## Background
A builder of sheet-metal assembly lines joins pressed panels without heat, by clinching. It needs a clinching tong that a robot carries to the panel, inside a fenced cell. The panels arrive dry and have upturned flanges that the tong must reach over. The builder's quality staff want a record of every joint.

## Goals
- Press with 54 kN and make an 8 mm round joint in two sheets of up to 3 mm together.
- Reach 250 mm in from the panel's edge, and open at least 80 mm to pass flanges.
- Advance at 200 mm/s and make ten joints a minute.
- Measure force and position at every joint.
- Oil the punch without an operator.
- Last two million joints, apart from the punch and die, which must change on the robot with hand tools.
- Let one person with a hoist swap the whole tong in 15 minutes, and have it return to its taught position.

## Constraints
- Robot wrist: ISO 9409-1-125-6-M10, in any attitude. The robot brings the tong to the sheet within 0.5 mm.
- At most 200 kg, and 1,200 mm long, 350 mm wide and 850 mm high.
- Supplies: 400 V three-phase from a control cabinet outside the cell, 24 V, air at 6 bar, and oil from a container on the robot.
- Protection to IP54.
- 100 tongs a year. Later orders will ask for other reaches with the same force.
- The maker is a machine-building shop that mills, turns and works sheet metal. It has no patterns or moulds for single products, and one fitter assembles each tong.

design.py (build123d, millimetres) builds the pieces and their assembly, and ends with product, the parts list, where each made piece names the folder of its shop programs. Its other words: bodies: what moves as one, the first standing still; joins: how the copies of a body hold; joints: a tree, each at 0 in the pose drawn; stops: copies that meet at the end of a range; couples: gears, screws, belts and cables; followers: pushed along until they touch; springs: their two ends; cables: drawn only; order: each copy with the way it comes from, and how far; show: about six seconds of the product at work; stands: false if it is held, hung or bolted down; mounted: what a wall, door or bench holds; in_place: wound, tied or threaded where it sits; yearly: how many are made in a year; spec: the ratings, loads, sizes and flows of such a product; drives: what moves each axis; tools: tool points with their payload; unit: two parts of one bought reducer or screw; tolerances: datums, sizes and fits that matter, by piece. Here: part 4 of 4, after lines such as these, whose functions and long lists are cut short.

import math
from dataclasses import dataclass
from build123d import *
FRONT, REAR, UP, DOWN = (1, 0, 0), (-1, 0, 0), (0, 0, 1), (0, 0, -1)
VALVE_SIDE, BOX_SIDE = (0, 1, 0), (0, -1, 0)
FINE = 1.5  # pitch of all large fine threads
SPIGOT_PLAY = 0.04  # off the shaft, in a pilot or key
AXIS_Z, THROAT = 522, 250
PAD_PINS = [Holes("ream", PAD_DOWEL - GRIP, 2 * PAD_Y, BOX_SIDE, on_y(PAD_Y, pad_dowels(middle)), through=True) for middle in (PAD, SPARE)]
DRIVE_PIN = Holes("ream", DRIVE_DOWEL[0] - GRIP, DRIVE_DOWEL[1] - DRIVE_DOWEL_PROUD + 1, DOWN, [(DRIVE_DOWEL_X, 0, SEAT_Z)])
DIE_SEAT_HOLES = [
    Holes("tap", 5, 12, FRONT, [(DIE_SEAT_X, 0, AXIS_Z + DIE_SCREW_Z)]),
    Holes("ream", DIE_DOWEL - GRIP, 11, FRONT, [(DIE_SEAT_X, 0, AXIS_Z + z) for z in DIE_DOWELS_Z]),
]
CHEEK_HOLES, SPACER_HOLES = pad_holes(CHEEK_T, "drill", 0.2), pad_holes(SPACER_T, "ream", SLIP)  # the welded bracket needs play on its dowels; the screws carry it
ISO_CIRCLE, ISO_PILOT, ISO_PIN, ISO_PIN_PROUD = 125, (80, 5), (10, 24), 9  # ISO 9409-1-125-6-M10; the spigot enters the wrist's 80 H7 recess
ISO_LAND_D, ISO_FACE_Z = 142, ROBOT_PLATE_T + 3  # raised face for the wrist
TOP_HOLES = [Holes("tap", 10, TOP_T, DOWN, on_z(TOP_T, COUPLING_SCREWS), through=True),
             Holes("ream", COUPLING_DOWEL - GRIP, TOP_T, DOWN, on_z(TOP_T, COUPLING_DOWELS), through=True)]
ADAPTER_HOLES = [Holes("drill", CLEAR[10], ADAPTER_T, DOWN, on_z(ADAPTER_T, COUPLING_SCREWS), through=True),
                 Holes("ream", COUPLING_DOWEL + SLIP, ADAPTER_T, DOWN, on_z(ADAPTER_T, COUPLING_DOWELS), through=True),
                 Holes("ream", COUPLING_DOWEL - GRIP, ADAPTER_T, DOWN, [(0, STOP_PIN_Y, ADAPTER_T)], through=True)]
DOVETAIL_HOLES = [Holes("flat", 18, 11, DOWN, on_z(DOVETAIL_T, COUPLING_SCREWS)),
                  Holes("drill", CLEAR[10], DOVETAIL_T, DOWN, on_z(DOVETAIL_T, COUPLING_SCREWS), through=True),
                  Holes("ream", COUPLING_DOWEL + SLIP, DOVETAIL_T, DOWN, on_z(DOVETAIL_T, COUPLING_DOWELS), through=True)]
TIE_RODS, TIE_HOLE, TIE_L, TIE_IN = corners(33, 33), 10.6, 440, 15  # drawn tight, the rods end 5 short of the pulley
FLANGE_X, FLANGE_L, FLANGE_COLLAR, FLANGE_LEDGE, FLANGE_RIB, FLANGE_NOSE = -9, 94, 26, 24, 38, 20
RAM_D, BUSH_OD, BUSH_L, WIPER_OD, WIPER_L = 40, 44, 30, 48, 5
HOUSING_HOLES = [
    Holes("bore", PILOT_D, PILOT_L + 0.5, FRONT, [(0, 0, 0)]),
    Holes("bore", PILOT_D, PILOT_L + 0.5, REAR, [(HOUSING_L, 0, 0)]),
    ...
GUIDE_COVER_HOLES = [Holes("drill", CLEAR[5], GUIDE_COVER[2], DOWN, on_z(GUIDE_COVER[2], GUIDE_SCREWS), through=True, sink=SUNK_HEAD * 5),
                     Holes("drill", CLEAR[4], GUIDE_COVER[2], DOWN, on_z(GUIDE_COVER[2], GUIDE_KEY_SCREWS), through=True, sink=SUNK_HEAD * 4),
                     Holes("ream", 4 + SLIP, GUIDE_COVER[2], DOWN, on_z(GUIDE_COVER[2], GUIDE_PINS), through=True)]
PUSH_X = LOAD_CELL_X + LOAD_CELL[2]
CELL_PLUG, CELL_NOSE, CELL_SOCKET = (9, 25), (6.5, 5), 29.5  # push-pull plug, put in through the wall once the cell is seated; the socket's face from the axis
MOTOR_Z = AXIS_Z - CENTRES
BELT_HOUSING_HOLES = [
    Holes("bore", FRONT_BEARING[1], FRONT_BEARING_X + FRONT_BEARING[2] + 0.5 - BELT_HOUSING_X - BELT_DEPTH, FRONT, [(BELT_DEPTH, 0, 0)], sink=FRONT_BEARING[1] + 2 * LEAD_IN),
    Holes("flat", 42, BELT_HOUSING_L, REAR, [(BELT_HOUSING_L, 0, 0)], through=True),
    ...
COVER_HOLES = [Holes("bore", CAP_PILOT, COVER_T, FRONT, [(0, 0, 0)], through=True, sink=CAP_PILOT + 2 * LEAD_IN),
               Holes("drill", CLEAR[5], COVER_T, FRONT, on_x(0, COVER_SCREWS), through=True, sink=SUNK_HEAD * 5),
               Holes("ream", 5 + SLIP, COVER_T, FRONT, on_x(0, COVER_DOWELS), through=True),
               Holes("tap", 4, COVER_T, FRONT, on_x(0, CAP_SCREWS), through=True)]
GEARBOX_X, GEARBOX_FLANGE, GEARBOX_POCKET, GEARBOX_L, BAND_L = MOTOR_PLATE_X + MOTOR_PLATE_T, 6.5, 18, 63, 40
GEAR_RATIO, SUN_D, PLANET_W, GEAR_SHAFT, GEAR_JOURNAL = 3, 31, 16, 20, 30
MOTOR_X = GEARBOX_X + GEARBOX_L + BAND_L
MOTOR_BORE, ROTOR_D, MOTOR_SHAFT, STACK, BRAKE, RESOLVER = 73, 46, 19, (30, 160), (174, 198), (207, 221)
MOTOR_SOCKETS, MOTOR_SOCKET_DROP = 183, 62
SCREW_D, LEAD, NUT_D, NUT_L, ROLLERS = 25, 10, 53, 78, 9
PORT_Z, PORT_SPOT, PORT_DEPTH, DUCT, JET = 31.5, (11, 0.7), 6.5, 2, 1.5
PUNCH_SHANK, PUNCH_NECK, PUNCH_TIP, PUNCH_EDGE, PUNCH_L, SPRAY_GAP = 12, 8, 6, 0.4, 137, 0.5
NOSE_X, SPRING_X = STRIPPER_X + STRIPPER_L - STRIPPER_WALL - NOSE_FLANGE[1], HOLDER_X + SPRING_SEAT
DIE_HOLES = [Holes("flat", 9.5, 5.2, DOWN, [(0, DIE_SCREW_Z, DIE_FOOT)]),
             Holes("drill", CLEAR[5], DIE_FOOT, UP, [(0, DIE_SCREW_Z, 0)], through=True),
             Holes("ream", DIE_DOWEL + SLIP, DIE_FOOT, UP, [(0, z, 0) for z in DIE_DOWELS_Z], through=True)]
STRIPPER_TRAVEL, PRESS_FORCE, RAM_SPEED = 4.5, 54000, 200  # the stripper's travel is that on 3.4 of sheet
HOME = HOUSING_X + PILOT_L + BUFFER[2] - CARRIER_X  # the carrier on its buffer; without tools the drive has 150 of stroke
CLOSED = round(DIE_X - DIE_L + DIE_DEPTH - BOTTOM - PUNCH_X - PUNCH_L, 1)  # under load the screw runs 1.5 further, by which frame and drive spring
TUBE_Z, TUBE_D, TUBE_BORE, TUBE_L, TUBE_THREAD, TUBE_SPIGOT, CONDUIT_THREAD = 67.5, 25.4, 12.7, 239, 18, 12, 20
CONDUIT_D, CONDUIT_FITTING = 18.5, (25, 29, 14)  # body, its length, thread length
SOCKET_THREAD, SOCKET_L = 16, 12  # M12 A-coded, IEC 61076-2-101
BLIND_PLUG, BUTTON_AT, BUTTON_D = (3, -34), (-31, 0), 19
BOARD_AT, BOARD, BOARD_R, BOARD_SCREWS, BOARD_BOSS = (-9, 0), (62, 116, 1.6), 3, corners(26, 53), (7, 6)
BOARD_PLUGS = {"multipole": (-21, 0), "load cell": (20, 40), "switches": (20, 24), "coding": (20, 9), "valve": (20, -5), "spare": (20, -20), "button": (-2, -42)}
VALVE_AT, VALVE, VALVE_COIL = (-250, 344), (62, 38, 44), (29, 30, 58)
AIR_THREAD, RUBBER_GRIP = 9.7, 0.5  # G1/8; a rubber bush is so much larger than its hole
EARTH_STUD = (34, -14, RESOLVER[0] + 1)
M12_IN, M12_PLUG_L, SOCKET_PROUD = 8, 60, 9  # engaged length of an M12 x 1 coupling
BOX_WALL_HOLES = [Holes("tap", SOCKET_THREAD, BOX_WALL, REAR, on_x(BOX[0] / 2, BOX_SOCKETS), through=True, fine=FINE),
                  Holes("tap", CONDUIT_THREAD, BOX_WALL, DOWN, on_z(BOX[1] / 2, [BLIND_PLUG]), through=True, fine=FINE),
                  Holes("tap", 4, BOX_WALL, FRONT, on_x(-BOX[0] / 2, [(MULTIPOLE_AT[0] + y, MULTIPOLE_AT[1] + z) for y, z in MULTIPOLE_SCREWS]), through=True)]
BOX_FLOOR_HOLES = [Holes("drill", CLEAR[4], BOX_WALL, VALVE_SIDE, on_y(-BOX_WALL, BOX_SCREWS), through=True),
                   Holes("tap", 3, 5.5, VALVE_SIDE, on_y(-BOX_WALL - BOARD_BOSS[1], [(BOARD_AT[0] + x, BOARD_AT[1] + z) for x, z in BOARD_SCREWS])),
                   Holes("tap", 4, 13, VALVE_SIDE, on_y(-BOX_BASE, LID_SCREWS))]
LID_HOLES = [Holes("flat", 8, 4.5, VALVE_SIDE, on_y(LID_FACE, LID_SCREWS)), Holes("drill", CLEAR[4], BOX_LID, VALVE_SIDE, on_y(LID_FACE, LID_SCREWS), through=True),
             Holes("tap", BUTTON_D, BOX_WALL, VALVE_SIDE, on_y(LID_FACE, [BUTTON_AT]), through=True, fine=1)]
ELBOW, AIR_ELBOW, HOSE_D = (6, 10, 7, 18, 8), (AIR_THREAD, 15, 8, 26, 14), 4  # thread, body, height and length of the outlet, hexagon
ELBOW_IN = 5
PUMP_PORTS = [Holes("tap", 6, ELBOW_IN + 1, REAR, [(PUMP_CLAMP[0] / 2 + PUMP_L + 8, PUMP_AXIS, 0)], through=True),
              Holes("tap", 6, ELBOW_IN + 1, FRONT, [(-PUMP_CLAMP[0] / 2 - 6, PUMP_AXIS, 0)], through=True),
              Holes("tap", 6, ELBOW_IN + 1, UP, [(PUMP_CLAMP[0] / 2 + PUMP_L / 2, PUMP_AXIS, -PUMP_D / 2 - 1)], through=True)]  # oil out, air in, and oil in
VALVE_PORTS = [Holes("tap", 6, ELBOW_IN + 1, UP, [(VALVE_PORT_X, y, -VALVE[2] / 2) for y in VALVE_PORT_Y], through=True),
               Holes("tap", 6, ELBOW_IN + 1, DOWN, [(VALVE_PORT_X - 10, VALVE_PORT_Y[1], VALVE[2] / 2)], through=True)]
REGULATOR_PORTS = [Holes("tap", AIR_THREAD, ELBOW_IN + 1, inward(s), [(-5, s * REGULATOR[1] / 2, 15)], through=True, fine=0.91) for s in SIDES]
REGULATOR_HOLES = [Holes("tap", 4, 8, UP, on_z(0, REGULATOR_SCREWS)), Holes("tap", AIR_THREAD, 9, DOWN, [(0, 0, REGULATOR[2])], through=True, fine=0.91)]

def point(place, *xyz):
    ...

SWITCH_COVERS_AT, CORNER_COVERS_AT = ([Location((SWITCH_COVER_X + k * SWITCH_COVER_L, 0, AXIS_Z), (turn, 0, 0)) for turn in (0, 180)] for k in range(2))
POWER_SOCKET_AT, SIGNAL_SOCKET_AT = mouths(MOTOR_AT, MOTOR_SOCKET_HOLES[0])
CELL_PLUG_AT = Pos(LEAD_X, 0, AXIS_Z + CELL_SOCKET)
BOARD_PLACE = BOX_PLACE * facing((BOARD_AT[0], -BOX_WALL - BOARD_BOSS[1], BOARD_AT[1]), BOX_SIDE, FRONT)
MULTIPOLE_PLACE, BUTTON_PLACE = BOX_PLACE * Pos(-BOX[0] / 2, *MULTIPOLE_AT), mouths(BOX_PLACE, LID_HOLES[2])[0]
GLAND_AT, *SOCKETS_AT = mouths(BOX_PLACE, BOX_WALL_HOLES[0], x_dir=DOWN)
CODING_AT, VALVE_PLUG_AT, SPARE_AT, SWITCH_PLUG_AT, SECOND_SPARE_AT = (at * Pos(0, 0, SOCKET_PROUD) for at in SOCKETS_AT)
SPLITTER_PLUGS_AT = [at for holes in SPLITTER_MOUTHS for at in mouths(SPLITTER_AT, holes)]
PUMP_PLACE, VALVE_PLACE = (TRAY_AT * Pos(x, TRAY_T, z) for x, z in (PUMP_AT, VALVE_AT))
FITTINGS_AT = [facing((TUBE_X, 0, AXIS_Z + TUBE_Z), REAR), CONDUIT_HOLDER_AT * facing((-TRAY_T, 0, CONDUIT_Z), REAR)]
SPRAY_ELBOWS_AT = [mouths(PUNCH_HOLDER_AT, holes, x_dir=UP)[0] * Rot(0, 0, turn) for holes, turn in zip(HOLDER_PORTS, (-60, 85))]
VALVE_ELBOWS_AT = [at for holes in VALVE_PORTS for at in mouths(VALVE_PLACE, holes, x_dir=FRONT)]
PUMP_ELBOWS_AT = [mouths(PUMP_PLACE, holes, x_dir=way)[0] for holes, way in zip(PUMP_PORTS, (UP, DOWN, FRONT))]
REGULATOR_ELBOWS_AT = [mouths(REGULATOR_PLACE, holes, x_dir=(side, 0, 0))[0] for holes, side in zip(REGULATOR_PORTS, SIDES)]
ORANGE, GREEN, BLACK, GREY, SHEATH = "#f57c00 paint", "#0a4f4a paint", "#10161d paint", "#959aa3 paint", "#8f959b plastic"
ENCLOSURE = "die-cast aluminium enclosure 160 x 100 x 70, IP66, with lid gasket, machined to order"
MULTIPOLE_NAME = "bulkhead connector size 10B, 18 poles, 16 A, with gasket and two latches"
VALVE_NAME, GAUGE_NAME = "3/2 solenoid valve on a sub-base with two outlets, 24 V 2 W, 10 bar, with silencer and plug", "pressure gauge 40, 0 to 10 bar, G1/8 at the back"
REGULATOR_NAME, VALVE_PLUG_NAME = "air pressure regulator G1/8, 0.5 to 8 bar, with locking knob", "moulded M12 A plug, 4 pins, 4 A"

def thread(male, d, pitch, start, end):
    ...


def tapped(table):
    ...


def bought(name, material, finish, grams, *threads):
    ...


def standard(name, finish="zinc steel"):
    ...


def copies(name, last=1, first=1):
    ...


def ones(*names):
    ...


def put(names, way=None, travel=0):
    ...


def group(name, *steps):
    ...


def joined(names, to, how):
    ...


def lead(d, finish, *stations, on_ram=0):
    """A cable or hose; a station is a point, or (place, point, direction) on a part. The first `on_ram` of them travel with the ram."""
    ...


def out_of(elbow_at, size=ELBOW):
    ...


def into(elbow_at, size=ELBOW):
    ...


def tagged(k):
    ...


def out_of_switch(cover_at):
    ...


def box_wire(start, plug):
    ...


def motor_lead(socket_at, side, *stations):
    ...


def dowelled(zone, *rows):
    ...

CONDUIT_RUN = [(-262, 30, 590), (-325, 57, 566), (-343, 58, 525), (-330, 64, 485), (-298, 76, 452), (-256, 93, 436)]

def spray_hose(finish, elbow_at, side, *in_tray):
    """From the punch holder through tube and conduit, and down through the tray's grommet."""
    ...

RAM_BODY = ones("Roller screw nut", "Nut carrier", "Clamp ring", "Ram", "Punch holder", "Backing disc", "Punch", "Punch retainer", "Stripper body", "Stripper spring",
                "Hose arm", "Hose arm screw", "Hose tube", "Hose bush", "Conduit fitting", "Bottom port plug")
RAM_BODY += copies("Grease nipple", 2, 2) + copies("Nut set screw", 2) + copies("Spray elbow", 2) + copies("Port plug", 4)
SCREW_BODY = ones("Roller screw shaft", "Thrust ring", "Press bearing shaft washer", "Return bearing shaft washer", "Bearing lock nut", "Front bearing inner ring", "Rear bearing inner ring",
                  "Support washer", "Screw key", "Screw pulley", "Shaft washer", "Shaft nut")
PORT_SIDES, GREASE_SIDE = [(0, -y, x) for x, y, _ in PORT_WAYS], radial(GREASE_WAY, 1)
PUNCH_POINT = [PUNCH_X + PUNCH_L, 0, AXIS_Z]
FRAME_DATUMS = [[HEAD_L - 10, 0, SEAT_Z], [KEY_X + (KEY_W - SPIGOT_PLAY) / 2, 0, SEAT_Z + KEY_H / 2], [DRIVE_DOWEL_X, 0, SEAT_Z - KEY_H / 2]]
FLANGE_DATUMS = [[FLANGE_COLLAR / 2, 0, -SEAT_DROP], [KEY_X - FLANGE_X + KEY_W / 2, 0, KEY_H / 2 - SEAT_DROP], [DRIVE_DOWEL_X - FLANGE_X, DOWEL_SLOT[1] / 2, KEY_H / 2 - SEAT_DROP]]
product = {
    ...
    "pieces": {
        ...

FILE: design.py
        "Spray test button": bought("stainless push button 19 mm, momentary, 24 V 2 A, IP67", "stainless steel", "stainless steel", 22, thread(True, BUTTON_D, 1, -12, 0)),
        "Junction box": bought(ENCLOSURE, "aluminium", GREY, 420, *tapped(BOX_WALL_HOLES + BOX_FLOOR_HOLES)),
        "Box screw seal": bought("bonded seal M4, 4.5 x 7 x 1, nitrile", "steel", "zinc steel", 0.2),
        "Box lid": bought(ENCLOSURE.replace("die-cast", "lid of die-cast"), "aluminium", GREY, 200, *tapped(LID_HOLES)),
        "Multipole connector": bought(MULTIPOLE_NAME, "aluminium", GREY, 170),
        "Multipole latch": bought(MULTIPOLE_NAME, "steel", "zinc steel", 20),
        "Metering pump": bought("air-driven lubricant metering pump, self-priming, with check valves and clamp block, 8 bar", "aluminium", "aluminium", 190, *tapped(PUMP_PORTS)),
        "Spray valve": bought(VALVE_NAME, "aluminium", "aluminium", 220, *tapped(VALVE_PORTS)),
        "Spray valve coil": bought(VALVE_NAME, "PA6", "black plastic", 90),
        "Regulator": bought(REGULATOR_NAME, "zinc", BLACK, 240, *tapped(REGULATOR_PORTS + REGULATOR_HOLES)),
        "Regulator knob": bought(REGULATOR_NAME, "acetal", "white plastic", 15),
        "Pressure gauge": bought(GAUGE_NAME, "steel", BLACK, 55, thread(True, AIR_THREAD, 0.91, -8, 0)),
        "Gauge window": bought(GAUGE_NAME, "PC", "white plastic", 4),
        "Spray elbow": bought("banjo push-in fitting M6 for 4 mm tube, 10 bar", "brass", "chrome", 9, thread(True, 6, 1, -ELBOW_IN, 0)),
        "Hose elbow": bought("banjo push-in fitting M6 for 4 mm tube, 10 bar", "brass", "chrome", 9, thread(True, 6, 1, -ELBOW_IN, 0)),
        "Regulator elbow": bought("banjo push-in fitting G1/8 for 4 mm tube, 10 bar", "brass", "chrome", 20, thread(True, AIR_THREAD, 0.91, -ELBOW_IN, 0)),
        "Conduit fitting": bought("straight conduit fitting M20 x 1.5 for 18.5 mm corrugated conduit", "PA6", "black plastic", 12, thread(True, CONDUIT_THREAD, FINE, -CONDUIT_FITTING[2], 0)),
        "Conduit lock nut": bought("gland lock nut M20 x 1.5", "brass", "chrome", 8, thread(False, CONDUIT_THREAD, FINE, 0, 5)),
        "Cable tag": bought("tie-on cable marker tag 46 x 13", "PA6", "white plastic", 1),
        "Cable wrap": bought("hook-and-loop cable wrap, 14 wide", "fabric", "black fabric", 1),
        "Hose bush": bought("push-in rubber bush for a 12.7 hole, bore 10", "rubber NBR", "black rubber", 1),
        "Hose grommet": bought("rubber grommet 12 x 16, rim 20, for 2 mm sheet", "rubber NBR", "black rubber", 1.2),

        # Blackened socket screws are class 12.9; the tie rods are 10.9, drawn to 25 kN each; the clamp screws are 10.9 in zinc flake; zinc-plated screws are 8.8.
        **{name: standard(size, "blackened steel") for name, size in {
            "Cheek screw": "ISO4762 M12x75", "Coupling screw": "ISO4762 M10x50", "Drive screw": "ISO4762 M10x90", "Bracket screw": "ISO4762 M8x20",
            "Pulley screw, thread lock": "ISO4762 M8x20", "Motor plate screw": "ISO4762 M6x20", "Hose arm screw": "ISO4762 M6x25", "Die screw": "ISO4762 M5x16",
            "Switch cover screw": "ISO4762 M4x16", "Lid screw": "ISO4762 M4x20", "Splitter screw": "ISO4762 M4x25", "Pump screw": "ISO4762 M4x40",
            "Valve screw": "ISO4762 M4x45", "Multipole screw": "ISO4762 M4x8", "Guide cover screw": "ISO10642 M5x12", "Guide key screw": "ISO10642 M4x12",
            "Belt cover screw": "ISO10642 M5x16", "End cap screw": "ISO10642 M4x16", "Nut set screw": "ISO4026 M8x10", "Bottom port plug": "ISO4026 M6x10",
            "Tie rod": f"ROD M10x{TIE_L}"}.items()},
        **{name: standard(size) for name, size in {
            "Clamp screw": "ISO4762 M14x45", "Clamp keeper screw": "ISO4762 M5x25", "Motor screw": "ISO4762 M6x25", "Box screw": "ISO4762 M4x10",
            "Board screw": "ISO4762 M3x6", "Gearbox screw": "ISO10642 M6x20", "Type plate screw": "ISO7380 M3x6", "Tray screw": "ISO7380 M4x6",
            "Regulator screw": "ISO7380 M4x8", "Holder screw": "ISO7380 M4x6", "Guard screw": "ISO7380 M6x12", "Jack screw": "ISO4017 M6x30",
            "Blanking screw": "ISO4026 M8x8", "Port plug": "ISO4026 M6x5", "Jack screw nut": "ISO4032 M6", "Tie rod nut": "ISO4032 M10", "Shaft nut": "ISO4032 M12",
            "Motor plate washer": "ISO7089 M6", "Guard washer": "ISO7089 M6", "Tie rod washer": "ISO7089 M10", "Shaft washer": "ISO7089 M12", "Tray nut": "CLINCH M4", "Guard nut": "CLINCH M6"}.items()},
        **{name: standard(f"ISO2338 {size}", "steel") for name, size in {
            "Cheek dowel": "8x70", "Coupling dowel": "10x50", "Stop pin": "10x40", "Flange pin": "10x24", "Guide cover dowel": "4x12", "Belt cover dowel": "5x16",
            "Die dowel": "4x20", "Drive dowel": "10x24", "Load cell dowel": "4x18"}.items()},
    },
    "bodies": {
        "frame": [],
        "ram": RAM_BODY,
        "stripper": ones("Stripper nose"),
        "screw": SCREW_BODY,
        "output": ones("Gearbox output", "Gearbox key", "Motor pulley", "Pulley washer", "Pulley screw, thread lock"),
        "rotor": ones("Motor rotor", "Gearbox sun"),
    },
    # The robot shakes the tong: every screw, nut and threaded tool part takes medium thread lock, and the ports' plugs sealant; these aren't listed as joins
    "joins": [
        *joined(copies("Cheek", 2) + ones("Rear web", "Roof web"), "Top plate-1", "weld"),
        *joined(copies("Cheek", 2), "Rear web-1", "weld"), *joined(copies("Cheek", 2), "Roof web-1", "weld"),
        *joined(copies("Box bracket rib", 2), "Box bracket-1", "weld"), *joined(copies("Valve bracket rib", 2), "Valve bracket-1", "weld"),
        *joined(copies("Cheek dowel", 4) + copies("Die dowel", 2) + ones("Drive dowel"), "C-frame-1", "press"), *joined(copies("Coupling dowel", 2), "Top plate-1", "press"),
        *joined(copies("Guide cover dowel", 4), "Screw housing-1", "press"), *joined(copies("Belt cover dowel", 2), "Belt housing-1", "press"),
        *joined(copies("Ram bush", 2) + ones("Wiper"), "Drive flange-1", "press"), *joined(copies("Tray nut", 4) + copies("Guard nut", 4), "Valve tray-1", "press"),
        ["Stop pin-1", "Adapter plate-1", "press"], ["Flange pin-1", "Robot plate-1", "press"], ["Hose bush-1", "Hose tube-1", "press"],
        *joined(ones("Lead grommet", "Load cell dowel", "Grease nipple"), "Bearing housing-1", "press"), ["Grease nipple-2", "Nut carrier-1", "press"],
        ["Load cell plug-1", "Load cell-1", "snap"],
        ["Regulator knob-1", "Regulator-1", "press"], ["Gauge window-1", "Pressure gauge-1", "press"],  # both come snapped on, and the knob turns to set the pressure
        ["Buffer-1", "Drive flange-1", "glue"], ["Buffer-2", "Bearing housing-1", "glue"], ["Vent filter-1", "End cap-1", "glue"],
        ["Hose arm-1", "Ram-1", "clamp"], ["Gearbox sun-1", "Motor rotor-1", "clamp"],
    ],
    "joints": [
        {"name": "stroke", "type": "slide", "on": "frame", "moves": "ram", "at": PUNCH_POINT, "axis": FRONT, "range": [HOME, CLOSED]},
        {"name": "stripper", "type": "slide", "on": "ram", "moves": "stripper", "at": PUNCH_POINT, "axis": FRONT, "range": [-STRIPPER_TRAVEL, 0]},
        {"name": "screw", "type": "hinge", "on": "frame", "moves": "screw", "at": [PUSH_X, 0, AXIS_Z], "axis": REAR},
        {"name": "gearbox output", "type": "hinge", "on": "frame", "moves": "output", "at": [GEARBOX_X, 0, MOTOR_Z], "axis": REAR},
        {"name": "rotor", "type": "hinge", "on": "frame", "moves": "rotor", "at": [MOTOR_X, 0, MOTOR_Z], "axis": REAR},
    ],
    "couples": [
        {"follows": "screw", "drive": "stroke", "ratio": 360 / LEAD, "between": ones("Roller screw shaft", "Roller screw nut"), "unit": True},
        {"follows": "gearbox output", "drive": "screw", "between": ones("Motor pulley", "Screw pulley"), "belt": "Toothed belt-1"},
        {"follows": "rotor", "drive": "gearbox output", "ratio": GEAR_RATIO, "between": ones("Gearbox sun", "Gearbox output"), "unit": True},
    ],
    "followers": [{"joint": "stripper", "between": ones("Stripper nose", "Die"), "toward": 1}],
    "springs": [{"copy": "Stripper spring-1", "from": ["ram", [SPRING_X, 0, AXIS_Z]], "to": ["stripper", [NOSE_X, 0, AXIS_Z]]}],
    "stops": [{"joint": "stroke", "at": HOME, "between": ["Nut carrier-1", "Buffer-2"]}, {"joint": "stripper", "at": 0, "between": ones("Stripper nose", "Stripper body")}],
    "drives": [{"joint": "stroke", "by": ones("Motor stator", "Motor rotor"), "rated": 13500, "peak": PRESS_FORCE, "speed": RAM_SPEED, "brake": True}],
    "tools": [{"on": "Punch-1", "at": PUNCH_POINT, "payload_kg": 0}],

    # Supply rails, all from the servo controller in its cabinet:
    #   400 V three-phase with earth, 6.5 A lasting and 26 A peak, and 24 V, 0.7 A for the brake: to the motor's M23 power socket; safe torque off cuts them.
    #   The brake's leads pass the release switch outside the fence, which puts them on the battery while it is held.
    #   Resolver and PT1000: at the motor's M23 signal socket.
    #   24 V, 0.3 A: by the multipole connector to the board and its 1 A fuse; from there to both switches (through the splitter), the coding plug and the button.
    #   Spray valve, 24 V 2 W: from the controller's output or the button, through the board's diodes.
    #   10 V, 30 mA for the load cell's bridge, and its signal: from the cell's plug straight across the board to the controller's amplifier.
    #   Air at 6 bar: into the regulator's rear elbow, to the valve, and from there to the punch holder's jets and the pump.
    #   Oil: drawn from a container on the robot, by a hose beside the air's, into the elbow under the pump; from the pump's front elbow to the punch holder.
    "cables": [
        lead(CONDUIT_D, "black plastic", (FITTINGS_AT[0], (0, 0, 10), UP), (FITTINGS_AT[0], (0, 0, CONDUIT_FITTING[1] + 30), UP), *CONDUIT_RUN,
             (FITTINGS_AT[1], (0, 0, CONDUIT_FITTING[1]), DOWN), (FITTINGS_AT[1], (0, 0, 10), DOWN), on_ram=2),
        spray_hose("#1f7fc4 plastic", SPRAY_ELBOWS_AT[1], 1, *tagged(2), *tagged(3), into(VALVE_ELBOWS_AT[2])),
        spray_hose("black plastic", SPRAY_ELBOWS_AT[0], -1, (-118, 98, 392), (-99, 95, 396), into(PUMP_ELBOWS_AT[0])),
        lead(HOSE_D, SHEATH, out_of(REGULATOR_ELBOWS_AT[1], AIR_ELBOW), (-186, 160, 192), (-125, 155, 205), (-102, 148, 246), *tagged(1), into(VALVE_ELBOWS_AT[1])),
        lead(HOSE_D, SHEATH, out_of(VALVE_ELBOWS_AT[0]), into(PUMP_ELBOWS_AT[1])),
        lead(4, SHEATH, *out_of_switch(SWITCH_COVERS_AT[0]),
             (-198, -37, 469), (-203, -54, 490), (SPLITTER_PLUGS_AT[1], (0, 0, M12_PLUG_L), DOWN)),
        lead(4, SHEATH, *out_of_switch(SWITCH_COVERS_AT[1]),
             (-208, 38, 575), (-224, 54, 548), (-226, 53, 495), (-220, 35, 463), (-210, -25, 458), (-203, -58, 478), (-200, -64, 515), (SPLITTER_PLUGS_AT[2], (0, 0, M12_PLUG_L), DOWN)),
        lead(5, SHEATH, (SPLITTER_PLUGS_AT[0], (0, 0, M12_PLUG_L), UP), (-389, -56, 549), (-360, -56, 571), (-271, -57, 557), (-190, -59, 553), (-100, -59, 528),
             (-40, -56, 470), (-12, -50, 400), (28, -49, 346), (31, -57, 314), (0, -72, 278), (-32, -77, 276), (SWITCH_PLUG_AT, (20, 0, 38), REAR)),
        lead(4.5, SHEATH, (CELL_PLUG_AT, (0, 0, CELL_PLUG[1]), UP),
             (-335, -16, 598), (-280, -48, 578), (-190, -64, 561), (-96, -64, 533), (-34, -61, 472), (-7, -55, 400), (33, -50, 348), (42, -60, 320), (0, -90, 286),
             (GLAND_AT, (0, 0, 24), DOWN), (GLAND_AT, (0, 0, -8), DOWN), (BOARD_PLACE, (*BOARD_PLUGS["load cell"], BOARD[2] + 7), DOWN)),
        lead(4, SHEATH, (VALVE_PLACE, (-VALVE[0] / 2 - 1, VALVE[1] / 2, -36), (1, 0, -0.5)), *tagged(4), (-240, 99, 230), (-205, 100, 214), (-150, 100, 224),
             (-90, 98, 250), (-40, 83, 308), (-27, 60, 352), (-11, 38, 380), (-8, 0, 386), (-4, -34, 380), (31, -45, 347), (36, -54, 314), *tagged(0),
             (VALVE_PLUG_AT, (0, 0, 48), DOWN)),
        motor_lead(POWER_SOCKET_AT, -1, (31, STACK[1] + 8, (-1, 0, -1))), motor_lead(POWER_SOCKET_AT, -1, (33, MOTOR_SOCKETS, REAR)),
        motor_lead(POWER_SOCKET_AT, -1, (36.5, 192, UP), (EARTH_STUD[0], EARTH_STUD[2] - 7, UP)) | {"finish": "green and yellow plastic"},
        motor_lead(SIGNAL_SOCKET_AT, 1, (36, 192, UP), (22, RESOLVER[0], REAR)),
        *[box_wire((at, (0, 0, -SOCKET_L), DOWN), plug) for at, plug in zip(SOCKETS_AT, ("coding", "valve", "spare", "switches", "spare"))],
        box_wire((BUTTON_PLACE, (0, 0, -30), DOWN), "button"),
        box_wire((MULTIPOLE_PLACE, (0, 0, 0), FRONT), "multipole"),
    ],
    "order": [
        put("C-frame"),
        put("Type plate", VALVE_SIDE, 20), put(copies("Type plate screw", 2), VALVE_SIDE, 20),
        put(copies("Eye bolt", 2), BOX_SIDE, 30), put(copies("Eye bolt", 4, 3), VALVE_SIDE, 30),
        group("spindle",
              put("Nut carrier"), put("Grease nipple-2", GREASE_SIDE, 20), put("Ram", REAR, 440), put(ones("Roller screw shaft", "Roller screw nut"), REAR, 250), put("Clamp ring", REAR, 240),
              put("Nut set screw-1", UP, 20), put("Nut set screw-2", DOWN, 20),
              put("Thrust ring", REAR, 210), put(ones("Press bearing shaft washer", "Press bearing race"), REAR, 200), put("Load cell", REAR, 180),
              group("bearing housing", put("Bearing housing"), put("Buffer-2", FRONT, 20), put("Grease nipple", VALVE_SIDE, 20), put("Load cell dowel", DOWN, 30), put("Lead grommet", UP, 20)),
              put("@bearing housing", REAR, 220), put("Load cell plug", UP, 30),
              put(ones("Return bearing race", "Return bearing shaft washer"), REAR, 150), put("Bearing lock nut", REAR, 140)),
        group("geared motor",
              put(ones("Gearbox housing", "Gearbox adapter", "Gearbox output", "Gearbox sun")),
              put(ones("Motor housing", "Motor stator", "Motor rotor", "Motor brake", "Motor resolver", "Earth stud"), FRONT, 50), put(copies("Motor screw", 4), FRONT, 220),
              put(ones("Power connector", "Resolver connector"), DOWN, 20), put("Motor plate", REAR, 70), put(copies("Gearbox screw", 4), REAR, 40), put("Gearbox key", VALVE_SIDE, 50),
              group("jack", put("Jack screw"), put("Jack screw nut", DOWN, 30)), put("@jack", UP, 30)),
        group("drive",
              put("Drive flange"), put("Ram bush-1", REAR, 50), put("Ram bush-2", FRONT, 50), put("Wiper", FRONT, 20), put("Buffer-1", REAR, 20),
              put(copies("Tie rod", 4), REAR, 40), put("Screw housing", REAR, 450), put("@spindle", REAR, 580), put("Belt housing", REAR, 130),
              put(copies("Tie rod washer", 4), REAR, 100), put(copies("Tie rod nut", 4), REAR, 100),
              put(copies("Blanking screw", 2), BOX_SIDE, 20), put(copies("Blanking screw", 4, 3), VALVE_SIDE, 20), put("Grease plug", GREASE_SIDE, 20),
              *[step for k, way in ((1, BOX_SIDE), (2, VALVE_SIDE)) for step in (
                  put(f"Guide key-{k}", way, 40), put(f"Guide cover-{k}", way, 30), put(copies("Guide cover dowel", 2 * k, 2 * k - 1), way, 30),
                  put(copies("Guide cover screw", 4 * k, 4 * k - 3) + copies("Guide key screw", 2 * k, 2 * k - 1), way, 30))],
              put("Reference switch", DOWN, 30), put("Switch lock nut-1", DOWN, 20), put("End switch", UP, 30), put("Switch lock nut-2", UP, 20),
              *[step for k, way in ((1, DOWN), (2, UP)) for step in (
                  put([f"Switch cover-{k}", f"Corner cover-{k}"], way, 40), put([f"Switch cover screw-{n}" for n in (k, k + 2)], way, 30))],
              group("splitter", put("Splitter"), put("Sensor plug-1", REAR, 20), put(copies("Sensor plug", 3, 2), FRONT, 20)),
              put("@splitter", BOX_SIDE, 30), put("Splitter screw", BOX_SIDE, 40),
              put("Support washer", REAR, 110), put(ones("Front bearing inner ring", "Front bearing outer ring"), REAR, 110), {"put": ones("Screw key"), "path": [[0, 8, 0], [-90, 0, 0]]},
              put("Screw pulley", REAR, 100), {"put": ["@geared motor"], "path": [[70, 0, 0], [0, 0, -150]]}, put(copies("Motor plate washer", 4), REAR, 90), put(copies("Motor plate screw", 4), REAR, 110),
              put("Toothed belt", REAR, 90), put("Motor pulley", REAR, 90), put("Pulley washer", REAR, 60), put("Pulley screw, thread lock", REAR, 80),
              put("Belt cover", REAR, 50), put(copies("Belt cover dowel", 2), REAR, 50), put(copies("Belt cover screw", 6), REAR, 50),
              put(ones("Rear bearing inner ring", "Rear bearing outer ring"), REAR, 50), put("Shaft washer", REAR, 40), put("Shaft nut", REAR, 40),
              group("cap", put("End cap"), put("Vent filter", FRONT, 40)), put("@cap", REAR, 50), put(copies("End cap screw", 4), REAR, 50)),
        put("Drive dowel", UP, 30), put("@drive", UP, 200), put(copies("Drive screw", 4), UP, 120),  # held back against the key, as the press force holds it
        group("hose guide", put("Hose arm"), put("Hose arm screw", BOX_SIDE, 40), put("Hose tube", REAR, 30), put("Hose bush", FRONT, 20), put("Conduit fitting-1", REAR, 30)),
        {"put": ["@hose guide"], "path": [[30, 0, 0], [0, 0, 100]]},
        put("Punch holder", FRONT, 50), put("Backing disc", FRONT, 65), put("Punch", FRONT, 55), put("Punch retainer", FRONT, 120),
        put("Stripper spring", FRONT, 110), put("Stripper nose", FRONT, 80), put("Stripper body", FRONT, 120),
        *[put(name, way, 25) for name, way in zip(copies("Spray elbow", 2) + copies("Port plug", 4) + ones("Bottom port plug"), PORT_SIDES)],
        put("Backing plate", REAR, 30), put("Die", REAR, 30), put(copies("Die dowel", 2), REAR, 40), put("Die screw", REAR, 40),
        group("robot bracket", put("Top plate"), put("Cheek-1", BOX_SIDE, 40), put("Cheek-2", VALVE_SIDE, 40), put("Rear web", DOWN, 80), put("Roof web", UP, 40),
              put("Eye bolt-5", REAR, 40)),
        put("Cheek spacer-1", BOX_SIDE, 60), put("Cheek spacer-2", VALVE_SIDE, 60), put("@robot bracket", UP, 300),
        put(copies("Cheek dowel", 2), BOX_SIDE, 90), put(copies("Cheek dowel", 4, 3), VALVE_SIDE, 90),
        put(copies("Cheek screw", 4), BOX_SIDE, 90), put(copies("Cheek screw", 8, 5), VALVE_SIDE, 90),
        put(copies("Coupling dowel", 2), UP, 30), put("Adapter plate", UP, 60), put("Stop pin", UP, 40), put("Dovetail plate", UP, 40), put(copies("Coupling screw", 6), UP, 70),
        group("junction box",
              put("Box bracket"), put(copies("Box bracket rib", 2), BOX_SIDE, 40), put("Junction box", BOX_SIDE, 30),
              put(copies("Box screw seal", 4), BOX_SIDE, 70), put(copies("Box screw", 4), BOX_SIDE, 70),
              put("Distribution board", BOX_SIDE, 70), put(copies("Board screw", 4), BOX_SIDE, 70), put("Blind plug", UP, 20),
              put(ones("Multipole connector") + copies("Multipole latch", 2), REAR, 30), put(copies("Multipole screw", 4), REAR, 50),
              put(ones("Cable gland") + copies("Box socket", 5), FRONT, 30), put(ones("Coding plug", "Angled plug") + copies("Socket cap", 2), FRONT, 20),
              put(ones("Valve plug nut", "Valve plug"), FRONT, 20),
              group("lid", put("Box lid"), put("Spray test button", BOX_SIDE, 40)), put("@lid", BOX_SIDE, 40), put(copies("Lid screw", 4), BOX_SIDE, 30)),
        {"put": ["@junction box"], "path": [[-15, 0, 0], [0, -100, 0]]}, put(copies("Bracket screw", 3), BOX_SIDE, 40),
        group("tray",
              put("Valve tray"), put(copies("Tray nut", 2), BOX_SIDE, 20), {"put": copies("Tray nut", 4, 3), "path": [[0, 0, -50], [0, 110, 0]]},
              {"put": copies("Guard nut", 2), "path": [[0, -10, 0], [0, 0, -40], [0, 30, 0]]}, {"put": copies("Guard nut", 4, 3), "path": [[0, -10, 0], [0, 0, 40], [0, 30, 0]]},
              put("Hose grommet", UP, 20), put("Conduit holder", UP, 20), put(copies("Holder screw", 2), UP, 50), put("Conduit fitting-2", REAR, 30), put("Conduit lock nut", FRONT, 30),
              group("regulator", put(ones("Regulator", "Regulator knob")), put("Regulator elbow-1", BOX_SIDE, 20), put("Regulator elbow-2", VALVE_SIDE, 20),
                    put(ones("Pressure gauge", "Gauge window"), UP, 20)),
              put("@regulator", REAR, 90), put(copies("Regulator screw", 2), DOWN, 20)),
        group("pneumatics",
              put("Valve bracket"), put(copies("Valve bracket rib", 2), VALVE_SIDE, 50), put("@tray", VALVE_SIDE, 30), put(copies("Tray screw", 3), VALVE_SIDE, 40),
              group("pump", put("Metering pump"), put("Hose elbow-4", FRONT, 20), put("Hose elbow-5", REAR, 20), put("Hose elbow-6", DOWN, 20)),
              put("@pump", VALVE_SIDE, 110), put(copies("Pump screw", 2), VALVE_SIDE, 110),
              group("valve", put(ones("Spray valve", "Spray valve coil")), put(copies("Hose elbow", 2), DOWN, 20), put("Hose elbow-3", UP, 20)),
              {"put": ["@valve"], "path": [[0, 0, -5], [0, 110, 0]]}, put(copies("Valve screw", 2), VALVE_SIDE, 110)),
        {"put": ["@pneumatics"], "path": [[-15, 0, 0], [0, 100, 0]]}, put(copies("Bracket screw", 6, 4), VALVE_SIDE, 40),
        put(copies("Cable tag", 5) + copies("Cable wrap", 2)) | {"in_place": "tied"},
        put("Guard", VALVE_SIDE, 20), put(copies("Guard washer", 4), VALVE_SIDE, 20), put(copies("Guard screw", 4), VALVE_SIDE, 20),
        group("robot side", put("Robot plate"), put("Flange pin", UP, 30)), put("@robot side", BOX_SIDE, 200),
        put("Clamp bar", VALVE_SIDE, 40), put(copies("Clamp screw", 2) + copies("Clamp keeper screw", 2), VALVE_SIDE, 50),
    ],
    "show": [
        {"move": {"stroke": CLOSED - 10}, "seconds": 1},
        {"move": {"stroke": CLOSED}, "seconds": 1},
        {"move": {"stroke": 55}, "seconds": 0.8},
        {"move": {"stroke": CLOSED - 10}, "seconds": 0.6},
        {"move": {"stroke": CLOSED}, "seconds": 1},
        {"move": {"stroke": 0}, "seconds": 1.4},
    ],
    "tolerances": {"Screw housing": dowelled(0.03, *HOUSING_HOLES), "Guide cover": dowelled(0.05, *GUIDE_COVER_HOLES), "Belt housing": dowelled(0.03, *BELT_HOUSING_HOLES),
                   "Belt cover": dowelled(0.03, *COVER_HOLES), "Adapter plate": dowelled(0.03, *ADAPTER_HOLES), "Dovetail plate": dowelled(0.03, *DOVETAIL_HOLES),
                   "Top plate": dowelled(0.03, *TOP_HOLES), "Cheek spacer": dowelled(0.03, *SPACER_HOLES),
                   # Punch and die meet within 0.1: the die's dowels and the ram's bore are each placed from the drive seat, its key and its dowel.
                   "Die": dowelled(0.03, *DIE_HOLES),
                   "C-frame": dowelled(0.04, PAD_PINS[0], DRIVE_PIN, *DIE_SEAT_HOLES) | {"datums": FRAME_DATUMS},
                   "Drive flange": {"general": "ISO 2768-mK", "datums": FLANGE_DATUMS, "features": [{"at": [FLANGE_L / 2, 0, 0], "d": BUSH_OD, "size": "H7", "position": 0.04}]},
                   "Robot plate": {"general": "ISO 2768-mK", "features": [{"at": [ISO_PILOT[0] / 2, 0, ISO_FACE_Z + 2], "size": [0, SPIGOT_PLAY]}]}},
    "stands": False,
    "mounted": ones("Robot plate"),
    "spec": {
        "grams": 165000,
        "size": [1057, None, 748],
        "mates": [["Robot plate-1", f"PCD {ISO_CIRCLE}"]],
        "volts": 400,
        "ip": 54,
        "flows": [{"of": medium, "bar": 6, "in": point(elbow_at, ELBOW[3] - 4, 0, ELBOW[2]), "out": [PUNCH_POINT[0] - 1, 0, AXIS_Z + PUNCH_NECK / 2], "bore": JET}
                  for medium, elbow_at in zip(("oil", "air"), SPRAY_ELBOWS_AT)],
        "work": [{"drive": "stroke", "by": "motor", "out": "stroke", "travel": CLOSED - HOME, "newtons": PRESS_FORCE, "rated": PRESS_FORCE}],
    },
}
